**Kick-off: hovering autonomous underwater vehicle**

A university student club needs a battery-driven vehicle that hovers and works through an underwater course alone. The students will build, repair and modify it with a saw, a pillar drill, a small lathe and hand tools. We make one a year.

It must:
- follow marks with one camera looking ahead and one looking down, and take a satellite fix at the surface
- find a pinger at up to 25 kHz
- fire two small projectiles forward and drop two markers, each on its own command
- pick up a case by a pipe handle, 21.3 or 26.7 mm across, weighing 2 kg in water, and raise it level in pitch
- reach 0.5 m/s ahead, and 0.2 m/s sideways and vertically when unladen
- search for two hours at 0.3 m/s

**Limits.** 1.45 m long, 0.70 m wide, 0.60 m high and 45 kg, lifted by two people or a crane. Fresh water, 5 to 25 °C, 25 m deep, sealed to IP68. It must survive meeting a pool wall at full speed.

**Safety.** A diver in gloves must be able to stop all propulsion, and a damaged stop circuit must also stop it. Without power it must rise, with at least 0.5% spare buoyancy.

**Service.** Batteries are changed at the dock with the computer running. The electronics must be reachable without disturbing the outside cables.

**What it must accept.** The club owns 22.2 V, 8 Ah packs (50 x 50 x 190 mm, 1.02 kg) and a Doppler velocity log (170 mm across, 135 mm high, 2.6 kg, four M5 threads on an 80 mm square). Its data tether is 4 mm across.

**Cost.** Aim for US$15,000 in parts and outside work, without the club's own instruments and packs.

We have a general prototype shop and the usual suppliers for sheet work, machining, welding, printing, casting, moulding, composites, circuit boards and catalogue parts.

**Design reasoning**

Coordinates: x runs aft from the bow uprights, port is -y, and z is up from the feet.

## What the water and the tasks ask

**1. Size the thrust on a solid box.** An open vehicle's drag is hard to predict, so I take its full outline, 1.275 x 0.593 x 0.50 m, with a drag coefficient of 1.2.

| Motion | Force needed | Force fitted |
|---|---|---|
| Ahead, 0.5 m/s | ½ x 1000 x 1.2 x 0.30 x 0.5² = 45 N | 2 x 40 N |
| Sideways, 0.2 m/s | ½ x 1000 x 1.2 x 0.64 x 0.2² = 15 N | 2 x 22 N |
| Down, 0.2 m/s | 18 N drag + 4 N buoyancy = 22 N | 2 x 22 N |

**2. Six fixed thrusters.** Two surge and two heave thrusters would steer and dive, but couldn't move the vehicle sideways. One sway thruster has enough force, but would have to sit at the centre of side drag, where the tools hang. I put one at each end, 987 mm apart. Opposed, they also turn the vehicle with up to 22 x 0.987 = 22 N m. The heave pair is 745 mm apart and holds pitch. Bought brushed thrusters run from a simple H-bridge, which suits the cost aim. Each has its own motor, two ball bearings and a lip seal, and no reducer.

## Keeping the dry parts dry, but reachable

**3. An open frame with separate housings.** One slim hull displacing 45 litres in 1.45 m would be about 199 mm across and have less drag. But each battery change would open the main seal. Separate battery pods avoid that.

**4. A clear acrylic hull, 178 mm outside with an 8 mm wall.** The electronics rack's corners lie 72 mm from the axis. A 152 mm tube with the same wall has a bore radius of only 68 mm. Stock acrylic, bored at its ends, also costs less work than a machined metal hull. With E = 3 GPa and 537 mm between spigots, the usual short-tube formula gives collapse near 12 bar, against 2.5 bar at 25 m. Creep will lower that.

**5. The hull leaves; the wiring stays.** The rack is built on the rear cap, which is bolted to the mid bulkhead. After four lock screws are out, the tube slides off toward the bow with every cable still plugged in. Two 3.53 mm O-rings seal in a 150 mm bore, squeezed (3.53 - 2.95)/3.53 = 16%. The front cap and rear collar are bonded with a 1 mm elastic band, because acrylic expands more than aluminium.

**6. One pack in each of two pods.** One pack holds 178 Wh. Using 80% of it at an estimated 90 W gives 1.6 hours; two give 3.2. Ideal diodes join the pods, so one feeds the computer while the other is changed. The fuller pod may carry everything: 46 A at the peak, behind a 50 A fuse. Each pod hangs on two pins while its two thumb screws are started.

## A frame that students can alter

**7. Flat plates, screwed into their edges.** A welded frame would need a fixture for one vehicle and couldn't be rearranged. Side rails are 6 mm 6061-T6, the end frames 10 mm and most cross members 8 mm, which leaves 2 mm on each side of an M4 edge thread. For a crane, each of the four end frames has a lug with a 9 mm hole. It takes a 0.5 t shackle with an 8 mm pin, which stays on the sling. With a drop weight and its foam the vehicle comes to 38 + 2.6 = 40.6 kg. If two lugs carry the whole weight at double load, each lifts 40.6 x 9.81 = 398 N. Slings of 0.9 m lean less than 30°, so they pull with at most 398/cos 30° = 460 N. The 2 x 8.5 x 10 = 170 mm² of metal beside the hole takes that at 3 MPa, where 6061-T6 yields at 240 MPa or more. An M5 eye bolt in the sloping edge is rated at 50 kg, or 491 N, along its axis, but the slings would pull up to 61° off it.

**8. Openings for the jets.** Both side rails are open from x = -205 to -126 between z = 96 and 216. The bow sway propeller spans x = -204 to -128 and z = 136 to 212.

**9. A guard that gives.** Against the solid box's drag, full thrust gives 0.5 x √(80/45) = 0.67 m/s; with less drag it is faster. At 0.67 m/s the vehicle carries ½ x 40.6 x 0.67² = 9.1 J, plus that of the water it drags along. A 6 mm polycarbonate guard can flex and return where a bent aluminium one could stay bent. When a wall is met square, its front touches 39 mm before the torpedoes would. Its inner face stands 18 mm ahead of the camera's ring, but only 8 mm at the port bend.

## Tools without many motors

**10. Prongs and falling latches.** A powered gripper needs a sealed actuator and accurate aim. Nine prongs at 82 mm pitch, in rows of three and six, give seven places to catch the handle. It pushes a latch up and the latch falls behind it. Shut, the latch leaves 18 mm, less than the smaller pipe.

**11. Air for all four shots.** Four solenoid valves share one dry box, instead of four actuators in the water. At 7 bar a 13 mm launch bore gives 0.7 x π x 6.5² = 93 N.

**12. Hydrophones on an 18 mm square.** Half a wave at 25 kHz is 1480/(2 x 25,000) = 30 mm, so even the 25.5 mm diagonal gives an unambiguous phase.

**13. A stop key held by magnets.** A red loop trails behind the stern arch, at z = 453 and more than 140 mm above the nearest duct. Its magnets close two reed contacts. Pulling it, or cutting the cable, opens the motor supply in hardware. With bare contacts, crushed cores that short together would pass for a key in place. So each contact has 180 Ω in series inside the switch, and the merge board has 180 Ω between the two middle cores: 12 V/(3 x 180 Ω) = 22 mA. Any two cores that touch bypass at least one resistor and raise that to 12/360 = 33 mA or more. The motor supply closes only between 18 and 27 mA.

**14. Foam makes up the lift.** Eight blocks under the deck and the mid bulkhead total 5.05 litres. At 100 kg/m³ they lift 4.5 kg. They use free space, but sit low and so reduce stability.

## Making one vehicle

- **Frame plates:** laser cut, drilled in jigs, then anodised. No shape needs a die of its own.
- **Caps and housings:** turned from aluminium or acetal, with ports and screw holes added afterwards.
- **Blocks:** milled in two set-ups.
- **Hull, pod and payload tubes:** stock acrylic or aluminium, faced, with only the seal seats bored.
- **Guard:** cut flat, bent hot and painted inside.
- **Foam:** trim pieces and saddles laser cut; hidden blocks sawn.
- **Bought:** thrusters, sensors, computer, valves, air bottle, wet connectors, seals and screws.

## Assembly, cables and service

1. Hang the bottle, valve box, velocity log with its two foam blocks, down camera and droppers under the deck.
2. Fit the port rail with its prongs and latches, the loaded cross members, then the starboard rail.
3. Add the payload housing for the acoustics board, the end frames, cradle, aft sway thruster on its bar, and guard.
4. Build and wire the rack on the rear cap, and bolt it to the bulkhead.
5. Add the arches, top rails, stop switch, surge thrusters and launcher.
6. Slide on the hull and lock it. Screw on the trim floats and hang the pods, then fit the remaining foam, shots and stop key.

Cables from the bow run along the deck, and those for the hull turn in behind the rear cap. Clear covers keep the inside wires away from the sliding collar. Air runs in 4 mm hose. A woven grip on the stern arch takes the tether's pull.

## Check against the brief

- **Size: met.** 1275 x 593 x 500 mm, within 1450 x 700 x 600 mm.
- **Mass: met.** 40.6 kg against 45 kg, with the drop weight and its foam.
- **25 m, IP68 and 5 to 25 °C: to be tested.** The hull's 12 bar is 4.8 times the 2.5 bar, but creep and out-of-roundness must still be worked in. Every housing needs a pressure test, and the thrusters' makers must confirm their lip seals for 25 m.
- **Speeds: to be tested.** The forces suffice on paper, but propellers push less in reverse, and cables cross the aft heave stream.
- **Two hours: to be tested.** The 90 W is an estimate.
- **2 kg case: to be tested.** At the aftmost latch the aft heave thruster carries up to 19.5 N, and it lifts in reverse, where it has less than its 22 N. Until that is measured, use the latch at x = 355, where neither thruster carries more than 10.7 N.
- **Both handles: to be tested.** A fully open latch leaves about 28 mm for the 26.7 mm pipe. If that sticks, a latch 2 mm shorter still shuts to 20 mm.
- **Projectiles and markers: met** in number, two of each with one valve per shot; firing and dropping are to be tested.
- **Pinger: to be tested.** The spacing suits 25 kHz.
- **Cameras: to be tested.** The guard's opening may trim the forward view: it leaves about 62° in height, and a wider lens needs a taller opening.
- **Satellite fix: to be tested.** The antenna is the highest point, but only about 4 N of spare buoyancy lifts it out of the water.
- **Velocity log, packs and tether: met.** All have places and connections: the log 170 x 135 mm on its 80 mm square, the packs 50 x 50 x 190 mm, the tether 4 mm.
- **Wall impact: to be tested.** To stop 9.1 J in the 8 mm between its port bend and the camera's ring, the guard must push back with 9.1/0.008 = 1140 N on average, and more for the water. Its stiffness must be worked out first; if it is too soft, the camera moves back.
- **Lifting: met** for two people on the frame; **to be tested** for a crane. The lugs and their shackles have ample margin at 460 N by calculation; until they pass a proof load, only people lift it.
- **Diver's stop: met** for a pulled key, a cut cable or crushed cores that short together, which give 33 mA or more where 27 mA is the limit; **to be tested** for a flooded plug, and for gloved fingers in the loop's 50 mm wide opening. It is **not shown** for a motor-supply MOSFET that fails short: the merge board needs a second one in series, driven separately.
- **Spare buoyancy: to be tested.** The aim is 4 N, or 1%, set by trimming in water. With the 20 N case aboard the target is missed: without power the vehicle sinks. To rise with the same 4 N to spare, it needs a weight of 20 N in water that drops whenever the motor supply is off and is pinned on deck, and 2.3 litres more foam: about 2.6 kg in all. Still to be worked out are its release, a lead for that, since the rear cap has no free port, and a place for the foam that keeps the vehicle level.
- **Battery change and access: met.** The computer stays on, and the hull comes off with the cables plugged in.
- **One a year: met.** Simple jigs and bending forms, no moulds or dies.
- **Students' tools: missed** for making every part. They suffice for assembly and drilling; laser cutting, milling, the larger turned parts and circuit boards are outside work. Will the club buy spares of these, or should we square the plates off for a saw?
- **Cost: not costed.** Flat plates, stock tubes and brushed thrusters serve the aim, but parts and outside work must be priced against the US$15,000.

Weak spots still open:
- Buoyancy lies only an estimated 17 mm above the mass. A 20 N case on the port prongs, 0.10 m off centre, could list the vehicle by 10 to 20°, and no thruster corrects roll. Foam must move higher, or the prongs nearer the middle.
- Acrylic insulates. At 60 W the wall alone adds about 9 K, so the hull's air temperature needs a test, and before that a heat sum for 25 °C water against the computer's limit.

The model below doesn't yet have the drop weight, its release or its foam. We can't release it for building until they are drawn in.

design.py (build123d, millimetres) builds the pieces and their assembly, and ends with product, the parts list, where each made piece names the folder of its shop programs. Its other words: bodies: what moves as one, the first standing still; joins: how the copies of a body hold; joints: a tree, each at 0 in the pose drawn; stops: copies that meet at the end of a range; cables: drawn only; order: each copy with the way it comes from, and how far; show: about six seconds of the product at work; yearly: how many are made in a year; spec: the ratings, loads, sizes and flows of such a product; drives: what moves each axis; tools: tool points with their payload; balances: it walks, flies, swims or balances. Part 1 of 5:

FILE: design.py
"""Hovering autonomous underwater vehicle: an open plate frame, a clear electronics hull, two battery pods and six thrusters.

x runs aft from the middle of the bow uprights, port is -y, z is up from the feet. Plates are drawn flat and round
pieces along z; each is then put in its place, in the order of assembly.
"""

import math
from collections import defaultdict, namedtuple
from contextlib import contextmanager

from build123d import *


X, Y, Z = Vector(1, 0, 0), Vector(0, 1, 0), Vector(0, 0, 1)
PORT, STARBOARD = SIDES = -1, 1
UP, DOWN = (Align.CENTER, Align.CENTER, Align.MIN), (Align.CENTER, Align.CENTER, Align.MAX)

# ISO metric coarse threads and their medium clearance holes
PITCH = {3: 0.5, 4: 0.7, 5: 0.8, 6: 1, 10: 1.5, 12: 1.75}
TAP_DRILL = {3: 2.5, 4: 3.3, 5: 4.2, 6: 5, 10: 8.5, 12: 10.2}
CLEAR = {3: 3.4, 4: 4.5, 5: 5.5}
COUNTERSINK = {4: 8.96}  # ISO 10642

# ---- Frame
RAIL_Y, RAIL_T = 114, 6  # inner face and thickness of the side rails
FRAME_Y, FRAME_T = RAIL_Y + RAIL_T, 10  # bow and stern frames, outside the side rails
FRAME_OUT = FRAME_Y + FRAME_T
CROSS_T = 8  # cross members and deck
EDGE_TAP = 12  # depth of the M4 threads in the edges of plates
KEEL_Z, KEEL_TOP, SHEER_Z, RAIL_TOP = 74, 96, 194, 214  # a side rail's lower and upper chord
NOSE_X, STERN_X, TAIL_X = -222, 770, 1002
POST, RIB = 14, 17  # half an upright's width; a rib's width
TOP_Z, ARCH_Z, ARCH_FOOT = 430, 465, 382
TOP_RAIL_W, TOP_RAIL_H, CROWN_W, CROWN_H = 16, 12, 15, 8
TOP_RAIL_Y, TOP_RAIL_Z = FRAME_Y - TOP_RAIL_W / 2, TOP_Z - TOP_RAIL_H
RAIL_OVERHANG = 8
MID_X = 590  # forward face of the bulkhead that carries the hull
ARCH_XS = (0, MID_X + FRAME_T / 2, STERN_X)
ARCH_SCREW_ZS = (389, 402)
RIB_SLOPE, RIB_KNEE_Z, RIB_R = 31, 290, 170  # bow rib
ARM_Z, ARM_TOP, STRUT_Z, STRUT_TOP = 228, 278, 200, 216  # the stern frame's forward arm and its level strut
LUG_BOW_X, LUG_STERN_X, LUG_RISE, LUG_R, LUG_HOLE = -22, 796, 4, 13, 9  # for shackles with an 8 mm pin and a 12 mm jaw; the hole's middle stands so far above the rib's edge
GUARD_X, GUARD_Z, GUARD_H, GUARD_T = -273, 80, 130, 6
GUARD_CHEEK, GUARD_TAB_X, GUARD_RS = 47, -203, (20, 70)  # the slanted cheeks, the tabs' ends, the outer bend radii
GUARD_BOLT_X, GUARD_BOLT_ZS = -213, (98, 145, 192)
GUARD_OPENING = (64, 46, 8)  # on the forward camera's axis: length along the sheet, height, corner radius
SWAY_GAP = (NOSE_X + RIB, -126)  # the side rails are open from the keel up, for the bow sway thruster's jet
BOW_BULKHEAD_X, BOW_BULKHEAD_ZS, BOW_BULKHEAD_EDGE = -119, (86, 182), 10  # forward face; side screws; from those to the edges
TIE_SCREW_YS = (-80, -5, 40, 96)  # in the bow bulkhead's top edge, for tying cables
CRADLE_X, CRADLE_ZS, CRADLE_HORN, PAD_T = -8, (177, 199), 38, 2
HEAVE_BAR_X, HEAVE_BAR_ZS = 626, (94, 116)
SWAY_BAR_ZS = (248, 268)  # the aft sway thruster blows over the level struts
DECK_Z, DECK_XS = 200, (58, 179, 335, 526)  # underside; cross webs with their side screws
DECK_TOP = DECK_Z + CROSS_T
MID_FOOT, MID_RAIL_ZS, MID_ARM_ZS = 180, (188, 204), (240, 266)
BOW_LAP = ((-32, 105), (-32, 177), (3, 105))  # screws from the end frames into the side rails
STERN_LAP = ((STERN_X, 84), (STERN_X, 202))

# ---- Hull: cast acrylic tube 178 x 8
HULL_Z, HULL_R, HULL_BORE_R = 344, 89, 81
HULL_FRONT_X, FRONT_CAP_R, FRONT_CAP_T = -32, 90, 10
REAR_CAP_R, REAR_CAP_T, CAP_WALL, CAP_SPIGOT, CAP_HOLLOW_R, COLLAR_T = 100, 15, 12, 26, 64, 20
HULL_SEAT_R, BOND, BOND_PLAY = 82.5, 20, 0.1  # the tube's bored ends, and the length and play of the spigots in them
BOND_GAP, BOND_BAND, BOND_GROOVE_Z = 1, (1.5, 11), 14  # a band of elastic adhesive (from, width) takes up the tube's expansion; an O-ring seals behind it
SEAL_R, SEAL_PLAY = 75, 0.075  # bore seal 150 H8
HULL_CORD, HULL_GROOVE_W, HULL_GROOVE_DEPTH, HULL_GROOVE_ZS = 3.53, 4.8, 2.95, (17.5, 24.5)
SMALL_CORD, SMALL_GROOVE_W, SMALL_GROOVE_DEPTH = 2.62, 3.6, 2
LEAD_IN = (0.8, 3)  # depth and length of the 15 degree mouths that O-rings enter
TUBE_X = HULL_FRONT_X + FRONT_CAP_T
COLLAR_X = MID_X - REAR_CAP_T
TUBE_LENGTH = COLLAR_X - COLLAR_T - TUBE_X
COVER_R, COVER_T, COVER_SCREW_R, PORT_R = 33, 5, 28, 20
RING_R, RING_BORE_R, CAP_SCREW_R, LOCK_SCREW_R = 102, 87, 94.5, 82.5  # the bulkhead's ring
PORT_RINGS = (0, 29, 57)  # the connectors in the rear cap stand on rings, with a finger's room between their sleeves

# ---- Electronics rack
RACK_Y, RACK_Z, RACK_T, RACK_FLANGE_R, RACK_WINDOW_R, RACK_SCREW_R = 48, 50, 8, 73, 54, 68.5
RACK_BAY_R, RACK_BAY_W = 62, 66  # between the beams the window widens for the outer connectors' wires
RACK_FLANGE_X = COLLAR_X - CAP_SPIGOT - RACK_T
RACK_XS = (491, 363, 235, 157, -9)  # forward faces of the five bulkheads
BEAM, BEAM_T, BEAM_SCREW_Y = 12, 2, 43.5  # angle 12 x 12 x 2
TONGUE_Z, GUIDE_W, GUIDE_T, GUIDE_NOSE, GUIDE_RAMP, GUIDE_RECESS = 69.5, 12, 5, 10, (8, 3.5), (6.5, 2)
LEVELS = (-37.5, -18.5, 0.5, 19.5)  # board slots, from the hull's axis
SLOT_W, SLOT_DEPTH, LINER_BACK, BOARD_T = 3.2, 2.8, 0.8, 1.6
BOARD_L = RACK_XS[0] - RACK_XS[1] - RACK_T + 2 * (SLOT_DEPTH - LINER_BACK) - 0.2
BOARD_W = 2 * RACK_Y - 0.4
TRAY_L, TRAY_T = RACK_XS[3] - RACK_XS[4] - RACK_T + 2 * (SLOT_DEPTH - LINER_BACK) - 0.2, 1.5
BAY_XS = [(a + b + RACK_T) / 2 for a, b in zip(RACK_XS, RACK_XS[1:])]  # middles of the power, motor, fan and computer bays
PANEL_T, PANEL_Z, PANEL_SCREW_Z = 3, RACK_Z + BEAM_T - BEAM - 0.3, 10
PANEL_OPENING, PANEL_RAIL = 108, (-8, -3)  # length of the openings at the boards; the rail that is left between two levels
SHROUD_R, SHROUD_T, SHROUD_ARC, SHROUD_KNEE_R = 72, 1, 64, 3  # the wire covers: the collar, 2.7 off centre at most, passes them
SHROUD_XS, SHROUD_WALL_Z, SHROUD_SCREW_XS = (122, 535), 41, (140, 330, 520)
FAN, FAN_T, FAN_PITCH, FAN_BORE, FAN_HUB, FAN_HOLE = 60, 25, 50, 57, 31, 4.3
COMPUTER_L, COMPUTER_W, COMPUTER_HOLES, STANDOFF_H, STANDOFF_D = 146, 92, (136, 82), 6, 4.2
COMPASS_X, COMPASS_PLATE, COMPASS_SCREWS = 72, (110, 94, 3), (96, 86)
IMU_Y, IMU_PITCH, COMPASS_Y, COMPASS_PITCH = -6, 70, 24, 44
# The sockets along the boards' edges: place along the board, and side
SOCKETS = {
    "Merge board": {"port pod": (44, PORT), "motors 1": (22, PORT), "motors 2": (-5, PORT), "motors 3": (-32, PORT), "starboard pod": (44, STARBOARD),
                    "hotel": (22, STARBOARD), "stop": (2, STARBOARD), "bus in": (-14, STARBOARD), "bus out": (-29, STARBOARD), "valves": (-44, STARBOARD)},
    "Distribution board": {"in": (42, STARBOARD), "rails": (-14, STARBOARD), "computer": (-40, STARBOARD), "aft fan": (-20, PORT), "forward fan": (-40, PORT)},
    "Serial board": {"log": (40, STARBOARD), "altimeter": (16, STARBOARD), "rails": (-40, STARBOARD), "bus": (-12, STARBOARD),
                     "acoustics": (40, PORT), "antenna": (16, PORT), "depth": (-8, PORT), "computer": (-36, PORT)},
    "Depth board": {"pressure": (40, STARBOARD), "temperature": (40, PORT), "bus": (-36, PORT)},
    "Thruster board": {"port motor": (36, PORT), "power": (4, PORT), "starboard motor": (36, STARBOARD), "bus in": (-12, STARBOARD), "bus out": (-40, STARBOARD)},
    "Valve board": {"valves": (30, PORT), "power": (30, STARBOARD), "bus": (-4, STARBOARD)},
}
# Low in the hull the collar leaves no room for a power plug and the bend of its lead, so those sockets stand back in notches: from, to, by side
NOTCH_DEPTH, NOTCHES = 12, {"Merge board": {PORT: (-41, 54), STARBOARD: (13, 54)}, "Thruster board": {PORT: (-5, 45), STARBOARD: (27, 45)}}

# ---- Battery pods: 3.5 x 3/16 inch acrylic tube
POD_X, POD_Y, POD_Z, POD_LENGTH = 113, 187.5, 128, 260
POD_R, POD_BORE_R, POD_SEAL_R = 44.45, 39.7, 41
POD_CAP_R, POD_CAP_T, POD_CHEEK, POD_TIP, POD_BAR_R = 47.5, 16, 38, 56, 60
POD_SPIGOT, POD_GROOVE_ZS, POD_GROOVE_DEPTH, POD_HOLLOW_R, POD_WALL = 15, (18.5, 24.5), 2.18, 36, 12
PRY_W, PRY_DEPTH, PRY_R, PRY_ANGLE = 8, 2, 41.5, 15  # two notches in each cap let a blade in under the tube's end
POD_ROD_Y, POD_SOCKET = -48.5, (19, 2)
POD_RELIEF_Y = 26
POD_STAY, STAY_D, STAY_L, STAY_THREAD, STAY_END = (29.5, 15), 4, 265, 7, 8  # two more rods run inside the tube, so that the three stand round its axis; in the front cap; threaded at each end
STAY_HOLE, STAY_GLAND, STAY_LEAD_IN, STAY_CORD, STAY_WASHER_T = 4.2, (6.3, 2.2), 0.3, 1.5, 3  # an O-ring 4 x 1.5 seals on each rod's plain shank, also when the tube shrinks and the rod goes slack
POD_BLOCK_L, POD_BLOCK_H, POD_BLOCK_T = 56, 36, POD_Y - POD_CAP_R - FRAME_Y
POD_BLOCK_DROP, POD_BLOCK_PITCH, POD_PIN, POD_THUMB = 19, 18, 22, 40  # under the pod's axis; between its two screws; from those to the pin and to the thumb screw
POD_PIN_D, POD_PIN_L, POD_BUSH_D, POD_BUSH_FLANGE, THUMB_L = 5, 20, 8, (12, 4), 30
PACK, PACK_LENGTH, PACK_PAD_T = 50, 190, 2
SADDLE_W, SADDLE_T, SADDLE_PITCH = 40, 25, 90
POD_TRAY_LEVEL, POD_TRAY_T, POD_TRAY_W, POD_TRAY_TAB, POD_TRAY_YS = 22, 2, 42, 16, (2, 11)
PACK_TOP = POD_TRAY_LEVEL - PACK_PAD_T
POD_BOARD, POD_BOARD_HOLES, POD_TIE = (120, 36), (104, 27), 76
POD_BALANCE, POD_CHARGE = (26, -7), (-28, 10.7)  # the mouths of the balance sockets and of the charging socket; the power sockets are in the middle of the board's ends

# ---- Thrusters
SURGE_X, SURGE_Y, SURGE_Z = 652, 240, 251  # where the nose meets the motor can
SURGE_R, SURGE_NOSE, SURGE_NOSE_R, SURGE_CAN, SURGE_TAIL = 24, 96, 29, 163, 198
SURGE_DUCT_Z, SURGE_DUCT_L, SURGE_DUCT_R, SURGE_PROP_R = 213, 40, 56.5, 50
SURGE_FOOT, SURGE_FOOT_H, SURGE_GLAND_Z = 40, 30, 85
BRACKET_X, BRACKET_L, BRACKET_PITCH, BRACKET_T, BRACKET_BLOCK_T = 684, 64, 46, 4, 16
BRACKET_ROOT_PITCH = 30
BRACKET_SPAN = SURGE_Y - SURGE_FOOT + 7 - FRAME_OUT  # from the frame to the screws in the thruster's foot
CAN_R, CAN_END, CAN_TOP, DUCT_R, DUCT_Z, DUCT_TOP, PROP_R = 25, -62, 50, 44, 62, 110, 38  # compact thruster, from the middle of its foot
FOOT, FOOT_PITCH, GLAND_Z, GLAND_L = 47, 36, -45, 12
SHAFT_R, BEARING_R, BEARING_W, SEAL_LIP_R = 3, 9.5, 6, 8  # bearing 626, lip seal 6 x 16
BOW_HEAVE_Z, AFT_HEAVE_Z, SWAY_Y, BOW_SWAY_Z, AFT_SWAY_Z = 100, 105, -12, 174, sum(SWAY_BAR_ZS) / 2

# ---- Sensors
CAMERA_R, CAMERA_BORE_R, CAMERA_L, CAMERA_FLOOR, CAMERA_FLANGE_R, CAMERA_FLANGE_T = 30, 26, 100, 16, 41, 8
WINDOW_R, WINDOW_T, APERTURE_R, WINDOW_RING_T, WINDOW_SCREW_R, WINDOW_SEAL_R = 33, 6, 24, 10, 37, 29.5
WINDOW_SHEET, WINDOW_RIM = 8, 5.9  # the rim is cut to size, so the squeeze of its O-ring doesn't depend on the sheet
CAMERA_MOUNT, CAMERA_POST, POST_H, SPACER_H = 20, 19.5, 50, 20
FORWARD_CAMERA, DOWN_CAMERA_X = (-32, 118), 118
ALTIMETER, ALTIMETER_R, ALTIMETER_L, ALTIMETER_MOUNT = (38, 62), 18, 76, 11
BUSH_R, PLUG_WAY_R = 5, 11  # the hole for a cable bush, and one that lets a plug through
ARRAY, ARRAY_BLOCK, ARRAY_AHEAD, ARRAY_PITCH, HYDROPHONE_D, HYDROPHONE_L = (-30, 64), (84, 36, 16), 65, 18, 9.5, 30
LOG_X, LOG_R, LOG_H, LOG_MOUNT = 480, 85, 135, 40
PAYLOAD_X, PAYLOAD_Z, PAYLOAD_R, PAYLOAD_WALL = 802, 130, 70, 3
PAYLOAD_SEAL_R, PAYLOAD_CAP_T, PAYLOAD_SPIGOT, PAYLOAD_GROOVE_Z, PAYLOAD_MOUNT = 67.25, 8, 16, 13, 25
PAYLOAD_PORTS, ACOUSTIC_BOARD, ACOUSTIC_HOLES = ((28, 20), (28, -15)), 84, 70
ANTENNA_X = 728
TETHER_D, GRIP_Y, GRIP_DROP, GRIP_START, GRIP_L, GRIP_EYE_T = 4, -45, 9, 18, 80, 1.6  # the woven grip that takes the tether's pull
STOP_Z, STOP_BODY, STOP_FLANGE = 453, (32, 22, 28), (56, 13, 4)  # the stop switch stands behind the crown of the stern arch, in open water and far from the propellers
STOP_SCREW_Z, STOP_SCREW_PITCH, STOP_BOOT = ARCH_Z - 7.5, 44, (4, 10, 14)  # the cable's boot: radius, length, and place along the switch
KEY_T, KEY_W, KEY_STEM, KEY_PLAY, KEY_NECK, KEY_LOOP, KEY_RIM = 10, 20, 10, 0.2, 20, (66, 60), 8  # the stem, and the loop that takes three gloved fingers
MAGNET_D, MAGNET_H, MAGNET_PITCH, LANYARD_HOLE, STOP_EYE = 6, 5, 10, (16, 3.4), (20, -6, 20)

# ---- Task tools
PRONG_W, PRONG_T, PRONG_Z, PRONG_PITCH, PRONG_SCREW_ZS = 18, 10, 10, 82, (80, 89)
PRONG_ROWS = [[first + k * PRONG_PITCH for k in range(count)] for first, count in ((58, 3), (273, 6))]
LATCH_Z, LATCH_L, LATCH_T, LATCH_HUB_R, LATCH_WEIGHT_X = 22, 55, 5, 8, 42
LATCH_SWING = 38  # at its stop the latch steers the handle past its tip and out of its sweep, so that it can fall back
LATCH_STOP_R, LATCH_SLOT_W, LATCH_TAIL_W = 20, 5.6, 16
PIVOT_D, SHOULDER = 5, 6  # shoulder screw 5 x 6, M4: 5 mm cast sheet may be 0.5 thicker
LAUNCH_Y, LAUNCH_ZS, LAUNCH_X, LAUNCH_L, LAUNCH_R = -100, (243, 268), -178, 256, 9
LAUNCH_BORE_R, LAUNCH_SEAT, LAUNCH_AIR_R = 6.5, 90, 4
BLEED_D = 1  # lets the air out as a torpedo or marker is pushed home
LAUNCH_BLOCK_XS, LAUNCH_BLOCK, LAUNCH_BLOCK_Z, LAUNCH_SCREW_PITCH = (-148, -98), (28, 65, 24), 216, 12
LAUNCH_EAR_H, LAUNCH_EAR_REACH = 18, 14  # the port rail's ear, which carries the blocks above the sway thruster's jet
TORPEDO_R, TORPEDO_L, TORPEDO_NOSE, TORPEDO_GROOVE = 6.35, 134, 12, (43, 2, 5.25)  # groove: from the tail, width, root radius
TORPEDO_BORE, FIN_T, FIN_L, FIN_RUN_OUT = (9.8, 85), 1.6, 18, 22  # hollow, it weighs what it displaces; four fins steady it
DROPPER, DROPPER_R, DROPPER_L, DROPPER_BORE_R, DROPPER_MOUNT, DROPPER_PILOT_R = (58, 68), 17, 85, 12.5, 12, 6
MARKER_R, MARKER_L, MARKER_GROOVE = 12.35, 62, (8, 2.7, 10.8)
MANIFOLD, MANIFOLD_R, MANIFOLD_T, MANIFOLD_SPIGOT, MANIFOLD_MOUNT = (240, -52), 50, 20, 12, 28
VALVE_BORE_R, VALVE_COVER_L, VALVE_COVER_END, VALVE_SCREW_R, VALVE_GROOVE_Z = 36, 76, 12, 45, 23.5
VALVE_XS, VALVE_PORT, VALVE_SCREW, GALLERY_Y, INLET_X, VALVE_CABLE_Y = (-24, -8, 8, 24), 3, 10.5, 6, -35, -26
BOTTLE_X, BOTTLE_Y, BOTTLE_Z, BOTTLE_R, BOTTLE_L, CLAMP_XS, CLAMP_MOUNT = 150, 66, 158, 25.5, 235, (225, 335), 17
ELBOW_H, ELBOW_REACH, ELBOW_R, AIR_BAR = 12, 18.5, 5.25, 7

# ---- Trim
TRIM_FLOAT, TRIM_Z, TRIM_XS = (30, 47, 15), 167, [380 + 32 * k for k in range(6)]
FOAM_BLOCKS = {  # size, and middle of the top face: the vehicle floats level and displaces 1% more than it weighs
    "Fore": ((30, 92, 126), (59, 0, DECK_Z)), "Port": ((108, 54, 126), (132, -69, DECK_Z)), "Starboard": ((50, 54, 126), (103, 69, DECK_Z)),
    "Centre": ((128, 30, 126), (226, 17, DECK_Z)), "Midship": ((100, 126, 126), (342, -33, DECK_Z)), "Aft": ((56, 214, 104), (595, 5, MID_FOOT))}
QUARTER_FOAM, QUARTER_FOAM_X, QUARTER_FOAM_Y = (110, 22, 64), 510, 101  # two more, on both sides of the velocity log
FLOAT_X, FLOAT, FLOAT_HOLE, FLOAT_HOLE_D = -74, (66, 56, 25), 22, 8
TIE_W, TIE_T, TIE_TAIL = 4.8, 1.3, 16


# ==== Drawing aids

def polar(r, angle, z=0):
    return Vector(r * math.cos(math.radians(angle)), r * math.sin(math.radians(angle)), z)


def ring_of(r, count, start=0, z=0):
    return [polar(r, start + 360 * k / count, z) for k in range(count)]


def corners_of(length, width, z=0):
    return [Vector(u * length / 2, v * width / 2, z) for u in SIDES for v in SIDES]


def mirrored(half):
    """A whole outline from its right half, which is listed from the bottom up."""
    return [*half, *[(-c[0], *c[1:]) for c in reversed(half) if c[0]]]


def rounded_corner(before, corner, after, size):
    """Start, middle and end of the arc of this radius in a corner; a negative size gives the two ends of a chamfer."""
    a, b = (before - corner).normalized(), (after - corner).normalized()
    half = math.acos(max(-1, min(1, a.dot(b)))) / 2
    if size < 0:
        return [corner - a * size, corner - b * size]
    reach = size / math.tan(half)
    return [corner + a * reach, corner + (a + b).normalized() * (size / math.sin(half) - size), corner + b * reach]


def outline(corners):
    """A face through corners (x, y), or (x, y, size): rounded to that radius, or chamfered if it is negative."""
    spots = [Vector(c[0], c[1]) for c in corners]
    runs = [rounded_corner(spots[k - 1], spots[k], spots[(k + 1) % len(spots)], c[2]) if len(c) > 2 else [spots[k]] for k, c in enumerate(corners)]
    edges = []
    for run, following in zip(runs, runs[1:] + runs[:1]):
        if len(run) > 1:
            edges.append(Edge.make_three_point_arc(*run) if len(run) == 3 else Edge.make_line(*run))
        if (following[0] - run[-1]).length > 1e-6:
            edges.append(Edge.make_line(run[-1], following[0]))
    return Face(Wire(edges))


def window(x0, x1, y0, y1, r=8):
    return outline([(x0, y0, r), (x1, y0, r), (x1, y1, r), (x0, y1, r)])


def section(profile):
    """The half section (r, z) of a round piece, ready to be revolved about z."""
    return Plane.XZ * outline(profile)


def groove(r, z, width, root):
    return [(r, z), (root, z), (root, z + width), (r, z + width)]


def frame_at(origin, z_dir, x_dir=None):
    return Location(Plane(origin, x_dir=x_dir, z_dir=z_dir))


# A hole: its mouth, its direction, the drill's diameter and depth, and what follows the drill
Bore = namedtuple("Bore", "at along d depth tap tap_depth countersink reamed", defaults=(0, 0, 0, False))


def drilled(d, spots, depth, along=-Z, countersink=0):
    return [Bore(Vector(s), along, d, depth, countersink=countersink) for s in spots]


def reamed(d, spots, depth, along=-Z):
    return [Bore(Vector(s), along, d, depth, reamed=True) for s in spots]


def tapped(size, spots, depth, along=-Z, drill=None):
    """Blind unless the drill's depth is given: the drill then goes two pitches deeper than the tap."""
    return [Bore(Vector(s), along, TAP_DRILL[size], drill or depth + 2 * PITCH[size], size, depth) for s in spots]


def tapped_through(size, spots, depth, along=-Z):
    return tapped(size, spots, depth, along, drill=depth)


def on_face(spots, z):
    return [(u, v, z) for u, v in spots]


def edge_taps(half_width, heights, thickness):
    """M4 threads in both side edges of a cross member."""
    return [h for s in SIDES for h in tapped(4, [(s * half_width, v, thickness / 2) for v in heights], EDGE_TAP, -s * X)]


def cut(holes):
    """Takes the holes out of the piece that is being built. Threads are plain, at their major diameter."""
    tools = []
    for h in holes:
        mouth = Plane(h.at, z_dir=h.along)
        if h.depth > h.tap_depth:
            tools.append(Solid.make_cylinder(h.d / 2, h.depth, mouth))
        if h.tap:
            tools.append(Solid.make_cylinder(h.tap / 2, h.tap_depth, mouth))
        if h.countersink:
            tools.append(Solid.make_cone(h.countersink / 2, h.d / 2, (h.countersink - h.d) / 2, mouth))
    add(tools, mode=Mode.SUBTRACT)


# ==== Frame

def rib_z(x):
    """Height of the bow rib's upper edge."""
    return RIB_KNEE_Z + (x - NOSE_X) * math.tan(math.radians(RIB_SLOPE))


RIB_DROP = RIB / math.cos(math.radians(RIB_SLOPE))
STERN_SHOULDER, STERN_KNEE = Vector(STERN_X - POST, TOP_Z - 2), Vector(885, 363)
STERN_SLOPE = (STERN_KNEE - STERN_SHOULDER).normalized()
LUGS = {"bow": Vector(LUG_BOW_X, rib_z(LUG_BOW_X)) + polar(LUG_RISE, 90 + RIB_SLOPE),
        "stern": STERN_SHOULDER + STERN_SLOPE * ((LUG_STERN_X - STERN_SHOULDER.X) / STERN_SLOPE.X) + Z.cross(STERN_SLOPE) * LUG_RISE}

# Where screws pass through the side of the frame, as (x, z)
GUARD_BOLTS = [(GUARD_BOLT_X, z) for z in GUARD_BOLT_ZS]
BOW_BULKHEAD_LOW, BOW_BULKHEAD_HIGH = [(BOW_BULKHEAD_X + CROSS_T / 2, z) for z in BOW_BULKHEAD_ZS]
CRADLE_SCREWS = [(CRADLE_X, z) for z in CRADLE_ZS]
PAYLOAD_SCREWS = [(STERN_X, PAYLOAD_Z + s * PAYLOAD_MOUNT) for s in SIDES]
RAIL_SCREWS = [BOW_BULKHEAD_HIGH, *[(x, DECK_Z + CROSS_T / 2) for x in DECK_XS], *[(HEAVE_BAR_X + CROSS_T / 2, z) for z in HEAVE_BAR_ZS], *[(ARCH_XS[1], z) for z in MID_RAIL_ZS]]
BOW_ARCH_SCREWS = [(0, z) for z in ARCH_SCREW_ZS]
STERN_CROSS_SCREWS = [*[(STERN_X, z) for z in (*ARCH_SCREW_ZS, *SWAY_BAR_ZS)], *[(ARCH_XS[1], z) for z in MID_ARM_ZS]]
BRACKET_ROOTS = [(BRACKET_X + s * BRACKET_ROOT_PITCH / 2, SURGE_Z) for s in SIDES]
POD_CAP_XS = (POD_X + POD_CAP_T / 2, POD_X + POD_LENGTH - POD_CAP_T / 2)
POD_PINS, POD_THUMBS = [[(x + s * out, POD_Z - POD_BLOCK_DROP) for x, s in zip(POD_CAP_XS, SIDES)] for out in (POD_PIN, POD_THUMB)]
PRONG_SCREWS = [(x, z) for row in PRONG_ROWS for x in row for z in PRONG_SCREW_ZS]
LAUNCHER_SCREWS = [(x + s * LAUNCH_SCREW_PITCH / 2, LAUNCH_BLOCK_Z + LAUNCH_EAR_H / 2) for x in LAUNCH_BLOCK_XS for s in SIDES]
TRIM_SCREWS = [(x, TRIM_Z) for x in TRIM_XS]

STARBOARD_RAIL_HOLES = [
    *drilled(CLEAR[4], on_face([*GUARD_BOLTS, BOW_BULKHEAD_LOW, *CRADLE_SCREWS, *PAYLOAD_SCREWS, *RAIL_SCREWS], RAIL_T), RAIL_T),
    *tapped_through(4, on_face([*BOW_LAP, *STERN_LAP], RAIL_T), RAIL_T),
    *reamed(POD_PIN_D, on_face(POD_PINS, RAIL_T), RAIL_T), *reamed(POD_BUSH_D, on_face(POD_THUMBS, RAIL_T), RAIL_T)]
PORT_RAIL_HOLES = [
    *STARBOARD_RAIL_HOLES,
    *drilled(CLEAR[4], on_face([*PRONG_SCREWS, *LAUNCHER_SCREWS], RAIL_T), RAIL_T),
    *tapped_through(4, on_face(TRIM_SCREWS, RAIL_T), RAIL_T)]
RAIL_WINDOWS = ((-103, -45, SHEER_Z), (18, 71, SHEER_Z), (107, 228, SHEER_Z), (240, 372, SHEER_Z),
                (415, 500, 156), (512, 616, 156), (644, 752, SHEER_Z))  # from, to, top


def side_rail(holes, shoulder):
    """shoulder: the corners at which the upper chord ends, behind the gap."""
    fore, aft = SWAY_GAP
    with BuildPart() as rail:
        with BuildSketch():
            add(outline([(NOSE_X, KEEL_Z, 4), (STERN_X + POST, KEEL_Z, 4), (STERN_X + POST, RAIL_TOP, 4), *shoulder,
                         (aft, KEEL_TOP, 8), (fore, KEEL_TOP, 8), (fore, RAIL_TOP, 4), (NOSE_X, RAIL_TOP, 4)]))
            add([window(x0, x1, KEEL_TOP, top) for x0, x1, top in RAIL_WINDOWS], mode=Mode.SUBTRACT)
        extrude(amount=RAIL_T)
        cut(holes)
    return rail.part


def make_port_side_rail():
    fore, aft, top = LAUNCH_BLOCK_XS[0] - LAUNCH_EAR_REACH, LAUNCH_BLOCK_XS[1] + LAUNCH_EAR_REACH, LAUNCH_BLOCK_Z + LAUNCH_EAR_H
    return side_rail(PORT_RAIL_HOLES, [(aft, RAIL_TOP, 6), (aft, top, 4), (fore, top, 4), (fore, LAUNCH_BLOCK_Z, 4), (SWAY_GAP[1], LAUNCH_BLOCK_Z, 8)])


def make_starboard_side_rail():
    return side_rail(STARBOARD_RAIL_HOLES, [(SWAY_GAP[1], RAIL_TOP, 4)])


BOW_FRAME_HOLES = [*drilled(CLEAR[4], on_face([*GUARD_BOLTS, BOW_BULKHEAD_LOW, *CRADLE_SCREWS, *BOW_LAP, *BOW_ARCH_SCREWS], FRAME_T), FRAME_T),
                   *drilled(LUG_HOLE, [LUGS["bow"] + Z * FRAME_T], FRAME_T)]


def make_bow_frame():
    """Upright, leg and curved bow rib in one."""
    with BuildPart() as frame:
        with BuildSketch():
            add(outline([(-13, 0, 3), (10, 0, 3), (POST, 60, 100), (POST, rib_z(POST), 5), (NOSE_X, RIB_KNEE_Z, RIB_R),
                         (NOSE_X, KEEL_Z + 2, 4), (-72, KEEL_Z + 2, 70), (-24, 38, 30)]))
            add(outline([(NOSE_X + RIB, KEEL_TOP, 8), (-45, KEEL_TOP, 8), (-45, 190, 10), (-POST - 3, RAIL_TOP, 10), (-POST, 250, 100),
                         (-POST, rib_z(-POST) - RIB_DROP, 6), (NOSE_X + RIB, rib_z(NOSE_X + RIB) - RIB_DROP, RIB_R - RIB)]), mode=Mode.SUBTRACT)
            with Locations(LUGS["bow"]):
                Circle(LUG_R)  # lifting lug
        extrude(amount=FRAME_T)
        cut(BOW_FRAME_HOLES)
    return frame.part


STERN_FRAME_HOLES = [*drilled(CLEAR[4], on_face([*PAYLOAD_SCREWS, *STERN_LAP, *STERN_CROSS_SCREWS], FRAME_T), FRAME_T),
                     *tapped_through(5, on_face(BRACKET_ROOTS, FRAME_T), FRAME_T), *drilled(LUG_HOLE, [LUGS["stern"] + Z * FRAME_T], FRAME_T)]


def make_stern_frame():
    """Upright, leg, both stern ribs, and the arm that carries a surge thruster."""
    fore, aft, inner = STERN_X - POST, STERN_X + POST, TAIL_X - RIB
    with BuildPart() as frame:
        with BuildSketch():
            add(outline([(fore + 4, 0, 3), (aft - 1, 0, 3), (800, 42, 60), (TAIL_X, 160, 70), (TAIL_X, 245, 60), (STERN_KNEE.X, STERN_KNEE.Y, 250),
                         (fore, STERN_SHOULDER.Y, 4), (fore, ARM_TOP, 10), (MID_X - 4, ARM_TOP, 5), (MID_X - 4, ARM_Z, 5), (fore, ARM_Z, 10), (fore, 60, 100)]))
            add(outline([(aft, STRUT_TOP, 6), (inner, STRUT_TOP, 4), (inner, 238, 40), (875, 349, 233), (aft, 395, 6)]), mode=Mode.SUBTRACT)
            add(outline([(aft, 52, 6), (inner, 170, 40), (inner, STRUT_Z, 4), (aft, STRUT_Z, 6)]), mode=Mode.SUBTRACT)
            with Locations(LUGS["stern"]):
                Circle(LUG_R)  # lifting lug
            with Locations((SURGE_X + SURGE_GLAND_Z, SURGE_Z)):
                Circle(PLUG_WAY_R + 1, mode=Mode.SUBTRACT)  # lets the thruster's plug through
            add(window(612, 640, ARM_Z + 12, ARM_TOP - 12, 6), mode=Mode.SUBTRACT)
        extrude(amount=FRAME_T)
        cut(STERN_FRAME_HOLES)
    return frame.part


ARCH_SEAT = FRAME_Y - TOP_RAIL_W - 0.3
ARCH_BACK = [(FRAME_Y, TOP_RAIL_Z), (ARCH_SEAT, TOP_RAIL_Z), (ARCH_SEAT, TOP_Z + 1), (33, ARCH_Z, 30)]
ARCH_TOP_HOLES = tapped(4, [(-TOP_RAIL_Y, TOP_RAIL_Z, FRAME_T / 2), (0, ARCH_Z, FRAME_T / 2), (TOP_RAIL_Y, TOP_RAIL_Z, FRAME_T / 2)], 9.5, -Y)
ARCH_CROWN, ARCH_SPRING = Vector(-30, ARCH_Z - 15), Vector(-98, 415)  # the ends of its inner slope, to port
ARCH_SLOPE = (ARCH_CROWN - ARCH_SPRING).normalized()
GRIP_SEAT = frame_at(ARCH_SPRING + ARCH_SLOPE * ((GRIP_Y - ARCH_SPRING.X) / ARCH_SLOPE.X) + Z * (FRAME_T / 2), ARCH_SLOPE.cross(Z), Z)
ARCH_HOLES = [*ARCH_TOP_HOLES, *edge_taps(FRAME_Y, ARCH_SCREW_ZS, FRAME_T), *tapped(4, [GRIP_SEAT.position], 11, Z.cross(ARCH_SLOPE)),
              *tapped_through(4, [(s * STOP_SCREW_PITCH / 2, STOP_SCREW_Z, FRAME_T) for s in SIDES], FRAME_T)]


def make_arch():
    with BuildPart() as arch:
        with BuildSketch():
            add(outline(mirrored([(-ARCH_CROWN.X, ARCH_CROWN.Y, 25), (-ARCH_SPRING.X, ARCH_SPRING.Y, 8), (-ARCH_SPRING.X, ARCH_FOOT, 4), (FRAME_Y, ARCH_FOOT), *ARCH_BACK])))
        extrude(amount=FRAME_T)
        cut(ARCH_HOLES)
    return arch.part


# The lock screws are long enough to draw the hull over its O-rings; moved to the jack threads, two of them push it off
CAP_SCREWS, LOCK_SCREWS, JACK_THREADS = ring_of(CAP_SCREW_R, 6, 30), ring_of(LOCK_SCREW_R, 4, 45), ring_of(LOCK_SCREW_R, 2, 15)
MID_BULKHEAD_HOLES = [*ARCH_TOP_HOLES, *edge_taps(RAIL_Y, MID_RAIL_ZS, FRAME_T), *edge_taps(FRAME_Y, MID_ARM_ZS, FRAME_T),
                      *drilled(CLEAR[4], [s + Vector(0, HULL_Z, FRAME_T) for s in CAP_SCREWS], FRAME_T)]


def make_mid_bulkhead():
    """The middle arch, with the ring to which the hull's rear cap is bolted."""
    with BuildSketch() as openings:
        for s in SIDES:
            add(outline([(s * 12, MID_FOOT + 16), (s * 96, MID_FOOT + 16), (s * 104, RAIL_TOP + 12), (s * 104, 306), (s * 12, 306)]))
            add(outline([(s * 106, 382), (s * 106, 409), (s * 72, 429), (s * 72, 382)]))
        with Locations((0, HULL_Z)):
            Circle(RING_R, mode=Mode.SUBTRACT)
        fillet(openings.vertices(), 3)
    with BuildPart() as bulkhead:
        with BuildSketch():
            add(outline(mirrored([(RAIL_Y, MID_FOOT), (RAIL_Y, RAIL_TOP + 2), (FRAME_Y, RAIL_TOP + 2), *ARCH_BACK])))
            add(openings.sketch, mode=Mode.SUBTRACT)
            with Locations((0, HULL_Z)):
                Circle(RING_BORE_R, mode=Mode.SUBTRACT)
        extrude(amount=FRAME_T)
        cut(MID_BULKHEAD_HOLES)
    return bulkhead.part


LONG_RAIL = (-RAIL_OVERHANG, STERN_X + RAIL_OVERHANG)
TOP_RAIL_HOLES = drilled(CLEAR[4], [(x, 0, TOP_RAIL_H) for x in ARCH_XS], TOP_RAIL_H)
CROWN_RAIL_HOLES = [*drilled(CLEAR[4], [(x, 0, CROWN_H) for x in ARCH_XS], CROWN_H), *tapped_through(6, [(ANTENNA_X, 0, CROWN_H)], CROWN_H)]


def long_rail(width, height, holes):
    with BuildPart() as rail:
        with Locations((STERN_X / 2, 0)):
            Box(LONG_RAIL[1] - LONG_RAIL[0], width, height, align=UP)
        cut(holes)
    return rail.part


def make_top_rail():
    return long_rail(TOP_RAIL_W, TOP_RAIL_H, TOP_RAIL_HOLES)


def make_crown_rail():
    return long_rail(CROWN_W, CROWN_H, CROWN_RAIL_HOLES)


CRADLE_HOLES = edge_taps(RAIL_Y, CRADLE_ZS, CROSS_T)


def make_cradle():
    foot, top = CRADLE_ZS[0] - 9, CRADLE_ZS[1] + 9
    with BuildPart() as cradle:
        with BuildSketch():
            add(outline(mirrored([(84, top - 18, 10), (96, foot, 6), (RAIL_Y, foot), (RAIL_Y, top), (CRADLE_HORN + 8, top, 10), (CRADLE_HORN, 240, 60), (CRADLE_HORN, 280)])))
            with Locations((0, HULL_Z)):
                Circle(HULL_R + PAD_T, mode=Mode.SUBTRACT)
            add(window(-24, 24, top - 2, 238), mode=Mode.SUBTRACT)
        extrude(amount=CROSS_T)
        cut(CRADLE_HOLES)
    return cradle.part


def make_cradle_pad():
    with BuildPart() as pad:
        with BuildSketch():
            Circle(HULL_R + PAD_T)
            Circle(HULL_R, mode=Mode.SUBTRACT)
            Rectangle(2 * CRADLE_HORN - 2, 2 * HULL_R, align=(Align.CENTER, Align.MAX), mode=Mode.INTERSECT)
        extrude(amount=CROSS_T)
    return pad.part


def pair(middle, pitch, upright=False):
    """Two places, side by side or one above the other."""
    return [(middle[0] + (not upright) * s * pitch / 2, middle[1] + upright * s * pitch / 2) for s in SIDES]


BOW_SWAY_SCREWS, BOW_HEAVE_SCREWS = pair((SWAY_Y, BOW_SWAY_Z), FOOT_PITCH), pair((0, BOW_HEAVE_Z), FOOT_PITCH, True)
FORWARD_CAMERA_SCREWS, ALTIMETER_SCREWS = pair(FORWARD_CAMERA, 2 * CAMERA_MOUNT, True), pair(ALTIMETER, 2 * ALTIMETER_MOUNT, True)
ARRAY_SCREWS, ARRAY_CABLE_Z = pair(ARRAY, ARRAY_PITCH), ARRAY[1] + ARRAY_BLOCK[2] / 2 + 4.5
BOW_BULKHEAD_TOP = BOW_BULKHEAD_ZS[1] + BOW_BULKHEAD_EDGE
BOW_BULKHEAD_HOLES = [
    *edge_taps(RAIL_Y, BOW_BULKHEAD_ZS, CROSS_T), *tapped(3, [(y, BOW_BULKHEAD_TOP, CROSS_T / 2) for y in TIE_SCREW_YS], 7, -Y),
    *drilled(CLEAR[4], on_face([*BOW_SWAY_SCREWS, *BOW_HEAVE_SCREWS, *FORWARD_CAMERA_SCREWS, *ALTIMETER_SCREWS, *ARRAY_SCREWS], CROSS_T), CROSS_T)]


def make_bow_bulkhead():
    """Carries both bow thrusters, the forward camera, the altimeter and the hydrophones."""
    low, high, tab = BOW_BULKHEAD_ZS[0] - BOW_BULKHEAD_EDGE, BOW_BULKHEAD_TOP, ALTIMETER[1] - ALTIMETER_R
    with BuildPart() as bulkhead:
        with BuildSketch():
            add(outline([(-RAIL_Y, low), (-50, low, 6), (-50, 55, 5), (16, 55, 5), (22, tab, 5), (56, tab, 8), (56, low, 6), (RAIL_Y, low), (RAIL_Y, high), (-RAIL_Y, high)]))
            add([window(18, 96, 92, 178), window(-98, -52, 92, 178), window(-20, 8, 132, 158, 6)], mode=Mode.SUBTRACT)
            with Locations(FORWARD_CAMERA):  # cable ways; a cable whose plug can't pass is laid in through a slot
                Circle(PLUG_WAY_R, mode=Mode.SUBTRACT)
            for spot, width, angle in ((ALTIMETER, 7, 0), ((ARRAY[0], ARRAY_CABLE_Z), 5.6, -90)):
                with Locations(Location(spot, angle)):
                    Circle(BUSH_R, mode=Mode.SUBTRACT)
                    Rectangle(26, width, align=(Align.MIN, Align.CENTER), mode=Mode.SUBTRACT)
        extrude(amount=CROSS_T)
        cut(BOW_BULKHEAD_HOLES)
    return bulkhead.part


AFT_HEAVE_SCREWS = pair((0, AFT_HEAVE_Z), FOOT_PITCH, True)
HEAVE_BAR_HOLES = [*edge_taps(RAIL_Y, HEAVE_BAR_ZS, CROSS_T), *drilled(CLEAR[4], on_face(AFT_HEAVE_SCREWS, CROSS_T), CROSS_T)]


def make_heave_bar():
    with BuildPart() as bar:
        with BuildSketch(Plane.XY.shift_origin((0, AFT_HEAVE_Z))):
            add(outline(mirrored([(16, -26, 5), (24, -19, 10), (RAIL_Y, -19), (RAIL_Y, 19), (24, 19, 10), (16, 26, 5)])))
            add([window(-96, -18, -11, 11), window(18, 96, -11, 11)], mode=Mode.SUBTRACT)
        extrude(amount=CROSS_T)
        cut(HEAVE_BAR_HOLES)
    return bar.part


AFT_SWAY_SCREWS = pair((SWAY_Y, AFT_SWAY_Z), FOOT_PITCH)
SWAY_BAR_HOLES = [*edge_taps(FRAME_Y, SWAY_BAR_ZS, CROSS_T), *drilled(CLEAR[4], on_face(AFT_SWAY_SCREWS, CROSS_T), CROSS_T)]


def make_sway_bar():
    low, high = SWAY_BAR_ZS[0] - 9, SWAY_BAR_ZS[1] + 9
    with BuildPart() as bar:
        with BuildSketch():
            add(outline([(-FRAME_Y, low), (FRAME_Y, low), (FRAME_Y, high), (-FRAME_Y, high)]))
            add([window(-102, -44, low + 8, high - 8), window(22, 102, low + 8, high - 8)], mode=Mode.SUBTRACT)
        extrude(amount=CROSS_T)
        cut(SWAY_BAR_HOLES)
    return bar.part


DROPPERS = [(DROPPER[0], s * DROPPER[1]) for s in SIDES]
DROPPER_SCREWS = [p for spot in DROPPERS for p in pair(spot, 2 * DROPPER_MOUNT, True)]
DOWN_CAMERA_SCREWS = pair((DOWN_CAMERA_X, 0), 2 * CAMERA_MOUNT)
MANIFOLD_SCREWS = [(MANIFOLD[0] + c.X, MANIFOLD[1] + c.Y) for c in corners_of(2 * MANIFOLD_MOUNT, 2 * MANIFOLD_MOUNT)]
CLAMP_SCREWS = [p for x in CLAMP_XS for p in pair((x, BOTTLE_Y), 2 * CLAMP_MOUNT, True)]
LOG_SCREWS = [(LOG_X + c.X, c.Y) for c in corners_of(2 * LOG_MOUNT, 2 * LOG_MOUNT)]
DECK_HOLES = [
    *[h for s in SIDES for h in tapped(4, [(x, s * RAIL_Y, CROSS_T / 2) for x in DECK_XS], EDGE_TAP, -s * Y)],
    *drilled(CLEAR[4], on_face([*DROPPER_SCREWS, *DOWN_CAMERA_SCREWS, *MANIFOLD_SCREWS, *CLAMP_SCREWS], CROSS_T), CROSS_T),
    *drilled(CLEAR[5], on_face(LOG_SCREWS, CROSS_T), CROSS_T)]
DECK_WINDOWS = ((74, 108, -104, -18), (74, 108, 18, 104), (118, 172, -104, -18), (118, 172, 18, 104), (186, 217, -4, 104), (233, 327, -4, 104), (282, 327, -104, -14),
                (343, 432, -104, -6), (343, 432, 6, 104), (448, 512, -104, -22), (448, 512, 22, 104), (186, 272, -104, -90))


def make_deck():
    """Ties the side rails together; the tools and the velocity log hang under it, and the cables lie on it."""
    with BuildPart() as deck:
        with BuildSketch():
            add(window(DECK_XS[0] - 14, DECK_XS[-1] + 9, -RAIL_Y, RAIL_Y, 2))
            add([window(*w, r=6) for w in DECK_WINDOWS], mode=Mode.SUBTRACT)
            add(window(MANIFOLD[0] + INLET_X - 10, MANIFOLD[0] + VALVE_XS[-1] + 9, MANIFOLD[1] - 17, MANIFOLD[1] + 15, 6), mode=Mode.SUBTRACT)
            add(window(MANIFOLD[0] - 11, MANIFOLD[0] + 11, MANIFOLD[1], MANIFOLD[1] - VALVE_CABLE_Y + 11), mode=Mode.SUBTRACT)
            for spots, r in ((DROPPERS, DROPPER_PILOT_R + 0.3), ([(DOWN_CAMERA_X, 0)], PLUG_WAY_R), ([(LOG_X, 0)], PLUG_WAY_R + 1)):
                with Locations(*spots):
                    Circle(r, mode=Mode.SUBTRACT)
        extrude(amount=CROSS_T)
        cut(DECK_HOLES)
    return deck.part


GUARD_HOLES = [h for s in SIDES for h in drilled(CLEAR[4], [(GUARD_BOLT_X, s * RAIL_Y, z - GUARD_Z) for z in GUARD_BOLT_ZS], GUARD_T, -s * Y)]

GUARD_FRONT = RAIL_Y - GUARD_CHEEK - GUARD_RS[1] * math.tan(math.radians(22.5))  # half the width of its flat front


def make_guard():
    """The bumper: polycarbonate, bent hot and painted dark on the inside. The forward camera looks out through its opening."""
    def face(inset):
        slide = inset * math.tan(math.radians(22.5))
        return [(GUARD_TAB_X, RAIL_Y - inset), (GUARD_X + GUARD_CHEEK + slide, RAIL_Y - inset, GUARD_RS[0] - inset), (GUARD_X + inset, RAIL_Y - GUARD_CHEEK - slide, GUARD_RS[1] - inset)]

    def across(half):
        return [*half, *[(c[0], -c[1], *c[2:]) for c in reversed(half)]]

    length, height, r = GUARD_OPENING
    start = FORWARD_CAMERA[0] + length / 2 + GUARD_FRONT  # the opening runs from the flat front into the port bend, and each end stands square to the sheet
    bend, turn = Vector(GUARD_X + GUARD_RS[1], -GUARD_FRONT, FORWARD_CAMERA[1] - GUARD_Z), math.degrees((length - start) / (GUARD_RS[1] - GUARD_T / 2))
    with BuildPart() as guard:
        with BuildSketch():
            add(outline([*across(face(0)), *reversed(across(face(GUARD_T)))]))
        extrude(amount=GUARD_H)
        for angle, ends in ((0, (-2 * r, start)), (turn, (0, length / 2))):
            with BuildSketch(Plane(bend, polar(1, 90 + angle), polar(1, 180 + angle))):
                add(window(*ends, -height / 2, height / 2, r))
            extrude(amount=GUARD_RS[1] + GUARD_T, mode=Mode.SUBTRACT)
        cut(GUARD_HOLES)
    return guard.part


BRACKET_SCREWS = [(s * BRACKET_PITCH / 2, v) for s in SIDES for v in (BRACKET_BLOCK_T / 2, BRACKET_SPAN)]
BRACKET_PLATE_HOLES = drilled(CLEAR[4], on_face(BRACKET_SCREWS, BRACKET_T), BRACKET_T)

def make_bracket_plate():
    """One of the two ladders on which a surge thruster stands off the frame."""
    half, rung = BRACKET_L / 2, (BRACKET_BLOCK_T + BRACKET_SPAN - 7) / 2
    with BuildPart() as plate:
        with BuildSketch():
            add(window(-half, half, 0, BRACKET_SPAN + 7, 3))
            add([window(13 - half, half - 13, BRACKET_BLOCK_T, rung - 3, 3), window(13 - half, half - 13, rung + 3, BRACKET_SPAN - 7, 3)], mode=Mode.SUBTRACT)
        extrude(amount=BRACKET_T)
        cut(BRACKET_PLATE_HOLES)
    return plate.part


BRACKET_BLOCK_HOLES = [
    *drilled(CLEAR[5], on_face(pair((0, 0), BRACKET_ROOT_PITCH), BRACKET_BLOCK_T), BRACKET_BLOCK_T),
    *[h for s in SIDES for h in tapped(4, on_face(pair((0, s * SURGE_FOOT_H / 2), BRACKET_PITCH), BRACKET_BLOCK_T / 2), 10, -s * Y)]]


def make_bracket_block():
    with BuildPart() as block:
        with BuildSketch():
            RectangleRounded(BRACKET_L, SURGE_FOOT_H, 2)
        extrude(amount=BRACKET_BLOCK_T)
        cut(BRACKET_BLOCK_HOLES)
    return block.part


# ==== Hull

def seal_tube(outer, bore, seal, length, seat):
    """A stock tube whose ends are bored for plugs with O-rings."""
    mouth, lead = seal + LEAD_IN[0], LEAD_IN[1]
    return [(mouth, 0), (outer, 0, -0.5), (outer, length, -0.5), (mouth, length), (seal, length - lead), (seal, length - seat), (bore, length - seat - 1),
            (bore, seat + 1), (seal, seat), (seal, lead)]


def bonded_spigot(z):
    """The outside of a spigot in the hull tube, from its shoulder at z."""
    r = HULL_SEAT_R - BOND_PLAY
    return [(r, z), *groove(r, z + BOND_BAND[0], BOND_BAND[1], HULL_SEAT_R - BOND_GAP), *groove(r, z + BOND_GROOVE_Z, SMALL_GROOVE_W, HULL_SEAT_R - SMALL_GROOVE_DEPTH), (r, z + BOND, -0.8)]


HULL_TUBE = seal_tube(HULL_R, HULL_BORE_R, HULL_SEAT_R, TUBE_LENGTH, BOND + 1)


def make_hull_tube():
    with BuildPart() as tube:
        revolve(section(HULL_TUBE), Axis.Z)
    return tube.part


FRONT_CAP = [(PORT_R, 0, -1), (FRONT_CAP_R, 0, -1.5), (FRONT_CAP_R, FRONT_CAP_T), *bonded_spigot(FRONT_CAP_T),
             (SEAL_R, FRONT_CAP_T + BOND, -2), (SEAL_R, FRONT_CAP_T), (PORT_R, FRONT_CAP_T)]
COVER_SCREWS = ring_of(COVER_SCREW_R, 3, 90)
FRONT_CAP_HOLES = tapped(3, COVER_SCREWS, 6, Z)


def make_front_cap():
    """Bonded into the tube. Its hollow takes the ends of the guides and so carries the free end of the rack."""
    with BuildPart() as cap:
        revolve(section(FRONT_CAP), Axis.Z)
        cut(FRONT_CAP_HOLES)
    return cap.part


COVER_GROOVE_Z = COVER_T + 3
PORT_COVER = [(0, 0), (COVER_R, 0, -1), (COVER_R, COVER_T), (PORT_R - 0.05, COVER_T), *groove(PORT_R - 0.05, COVER_GROOVE_Z, SMALL_GROOVE_W, PORT_R - SMALL_GROOVE_DEPTH),
              (PORT_R - 0.05, COVER_T + 9, -0.8), (0, COVER_T + 9)]
PORT_COVER_HOLES = [*drilled(CLEAR[3], COVER_SCREWS, COVER_T, Z), *tapped_through(10, [(0, 0, 0)], COVER_T + 9, Z)]


def make_port_cover():
    with BuildPart() as cover:
        revolve(section(PORT_COVER), Axis.Z)
        cut(PORT_COVER_HOLES)
    return cover.part


REAR_COLLAR = [(SEAL_R + LEAD_IN[0], 0), (HULL_R, 0, -0.5), (HULL_R, COLLAR_T), *bonded_spigot(COLLAR_T), (SEAL_R, COLLAR_T + BOND, -0.5), (SEAL_R, LEAD_IN[1])]
REAR_COLLAR_HOLES = tapped(4, LOCK_SCREWS, 16.2, Z)  # blind: no water reaches the bond


def make_rear_collar():
    with BuildPart() as collar:
        revolve(section(REAR_COLLAR), Axis.Z)
        cut(REAR_COLLAR_HOLES)
    return collar.part


CAP_L = REAR_CAP_T + CAP_SPIGOT
REAR_CAP = [(0, 0), (REAR_CAP_R, 0, -1), (REAR_CAP_R, REAR_CAP_T, -1), (SEAL_R - SEAL_PLAY, REAR_CAP_T),
            *[c for z in HULL_GROOVE_ZS for c in groove(SEAL_R - SEAL_PLAY, z, HULL_GROOVE_W, SEAL_R - HULL_GROOVE_DEPTH)],
            (SEAL_R - SEAL_PLAY, CAP_L, -1), (CAP_HOLLOW_R, CAP_L, -0.5), (CAP_HOLLOW_R, CAP_WALL), (0, CAP_WALL)]
# The ports of the rear cap: the kind of connector, its ring, and its angle from starboard toward the top
PORT_PLAN = {"starboard surge": ("Motor", 2, 30), "down camera": ("Data", 2, 60), "tether": ("Data", 2, 90), "antenna": ("Sensor", 2, 120),
             "port surge": ("Motor", 2, 150), "aft sway": ("Motor", 2, 180), "port pod": ("Power", 2, 210), "bow sway": ("Motor", 2, 240),
             "stop": ("Stop", 2, 270), "bow heave": ("Motor", 2, 300), "starboard pod": ("Power", 2, 330), "aft heave": ("Motor", 2, 0),
             "altimeter": ("Sensor", 1, 15), "forward camera": ("Data", 1, 75), "temperature": (None, 1, 135), "valves": ("Valve", 1, 195),
             "acoustics": ("Sensor", 1, 255), "log": ("Sensor", 1, 315), "pressure": (None, 0, 0)}
PORTS = {name: tuple(polar(PORT_RINGS[ring], angle))[:2] for name, (_, ring, angle) in PORT_PLAN.items()}
RACK_SCREWS = [polar(RACK_SCREW_R, a) for a in (90, *[quarter + s * 14 for quarter in (0, 90, 180, 270) for s in SIDES])]  # the ninth clocks the rack
REAR_CAP_HOLES = [*tapped_through(12, [(-y, z, 0) for y, z in PORTS.values()], CAP_WALL, Z), *tapped(4, CAP_SCREWS, 11.5, Z), *drilled(CLEAR[4], LOCK_SCREWS, REAR_CAP_T, Z),
                  *tapped_through(4, JACK_THREADS, REAR_CAP_T, Z), *tapped(4, [s + Z * CAP_L for s in RACK_SCREWS], 10)]


def make_rear_cap():
    with BuildPart() as cap:
        revolve(section(REAR_CAP), Axis.Z)
        cut(REAR_CAP_HOLES)
    return cap.part


# ==== Electronics rack

BEAM_TAPS = [h for v in SIDES for h in tapped(3, [(s * BEAM_SCREW_Y, v * RACK_Z, RACK_T / 2) for s in SIDES], 7, -v * Y)]  # upright: clamped seats keep the rack from sagging
RACK_FLANGE_HOLES = [*BEAM_TAPS, *drilled(CLEAR[4], [s + Z * RACK_T for s in RACK_SCREWS], RACK_T)]


def make_rack_flange():
    reach = RACK_FLANGE_R + 5
    inner_y, inner_z = RACK_Y + BEAM_T - BEAM - 1, RACK_Z + BEAM_T - BEAM - 1
    with BuildSketch() as opening:
        for angle in (0, 90):
            Rectangle(2 * RACK_FLANGE_R, RACK_BAY_W, angle)
        Circle(RACK_BAY_R, mode=Mode.INTERSECT)
        Circle(RACK_WINDOW_R)
        fillet(opening.vertices(), 2)
    with BuildPart() as flange:
        with BuildSketch():
            Circle(RACK_FLANGE_R)
            add(opening.sketch, mode=Mode.SUBTRACT)
            for u in SIDES:
                for v in SIDES:  # seats for the four beams
                    seat = [(RACK_Y, inner_z), (reach, inner_z), (reach, reach), (inner_y, reach), (inner_y, RACK_Z), (RACK_Y, RACK_Z)]
                    add(outline([(u * y, v * z) for y, z in seat]), mode=Mode.SUBTRACT)
        extrude(amount=RACK_T)
        cut(RACK_FLANGE_HOLES)
    return flange.part


FAN_SCREWS = corners_of(FAN_PITCH, FAN_PITCH)
RACK_BULKHEAD_HOLES = [
    *BEAM_TAPS, *tapped_through(3, [s + Z * RACK_T for s in FAN_SCREWS], RACK_T),
    *[h for s in SIDES for h in (*tapped(3, [(s * RACK_Y, PANEL_SCREW_Z, RACK_T / 2)], 7, -s * X), *tapped(3, [(0, s * TONGUE_Z, RACK_T / 2)], 7, -s * Y))]]


def rack_bulkhead_blank():
    with BuildPart() as blank:
        with BuildSketch():
            add(outline(mirrored([(GUIDE_W / 2, -TONGUE_Z), (GUIDE_W / 2, -RACK_Z, 4), (RACK_Y, -RACK_Z), (RACK_Y, RACK_Z), (GUIDE_W / 2, RACK_Z, 4), (GUIDE_W / 2, TONGUE_Z)])))
            Circle(FAN_BORE / 2, mode=Mode.SUBTRACT)
            add(window(-32, 32, 35, 43, 3.9), mode=Mode.SUBTRACT)
        extrude(amount=RACK_T)
    return blank.part
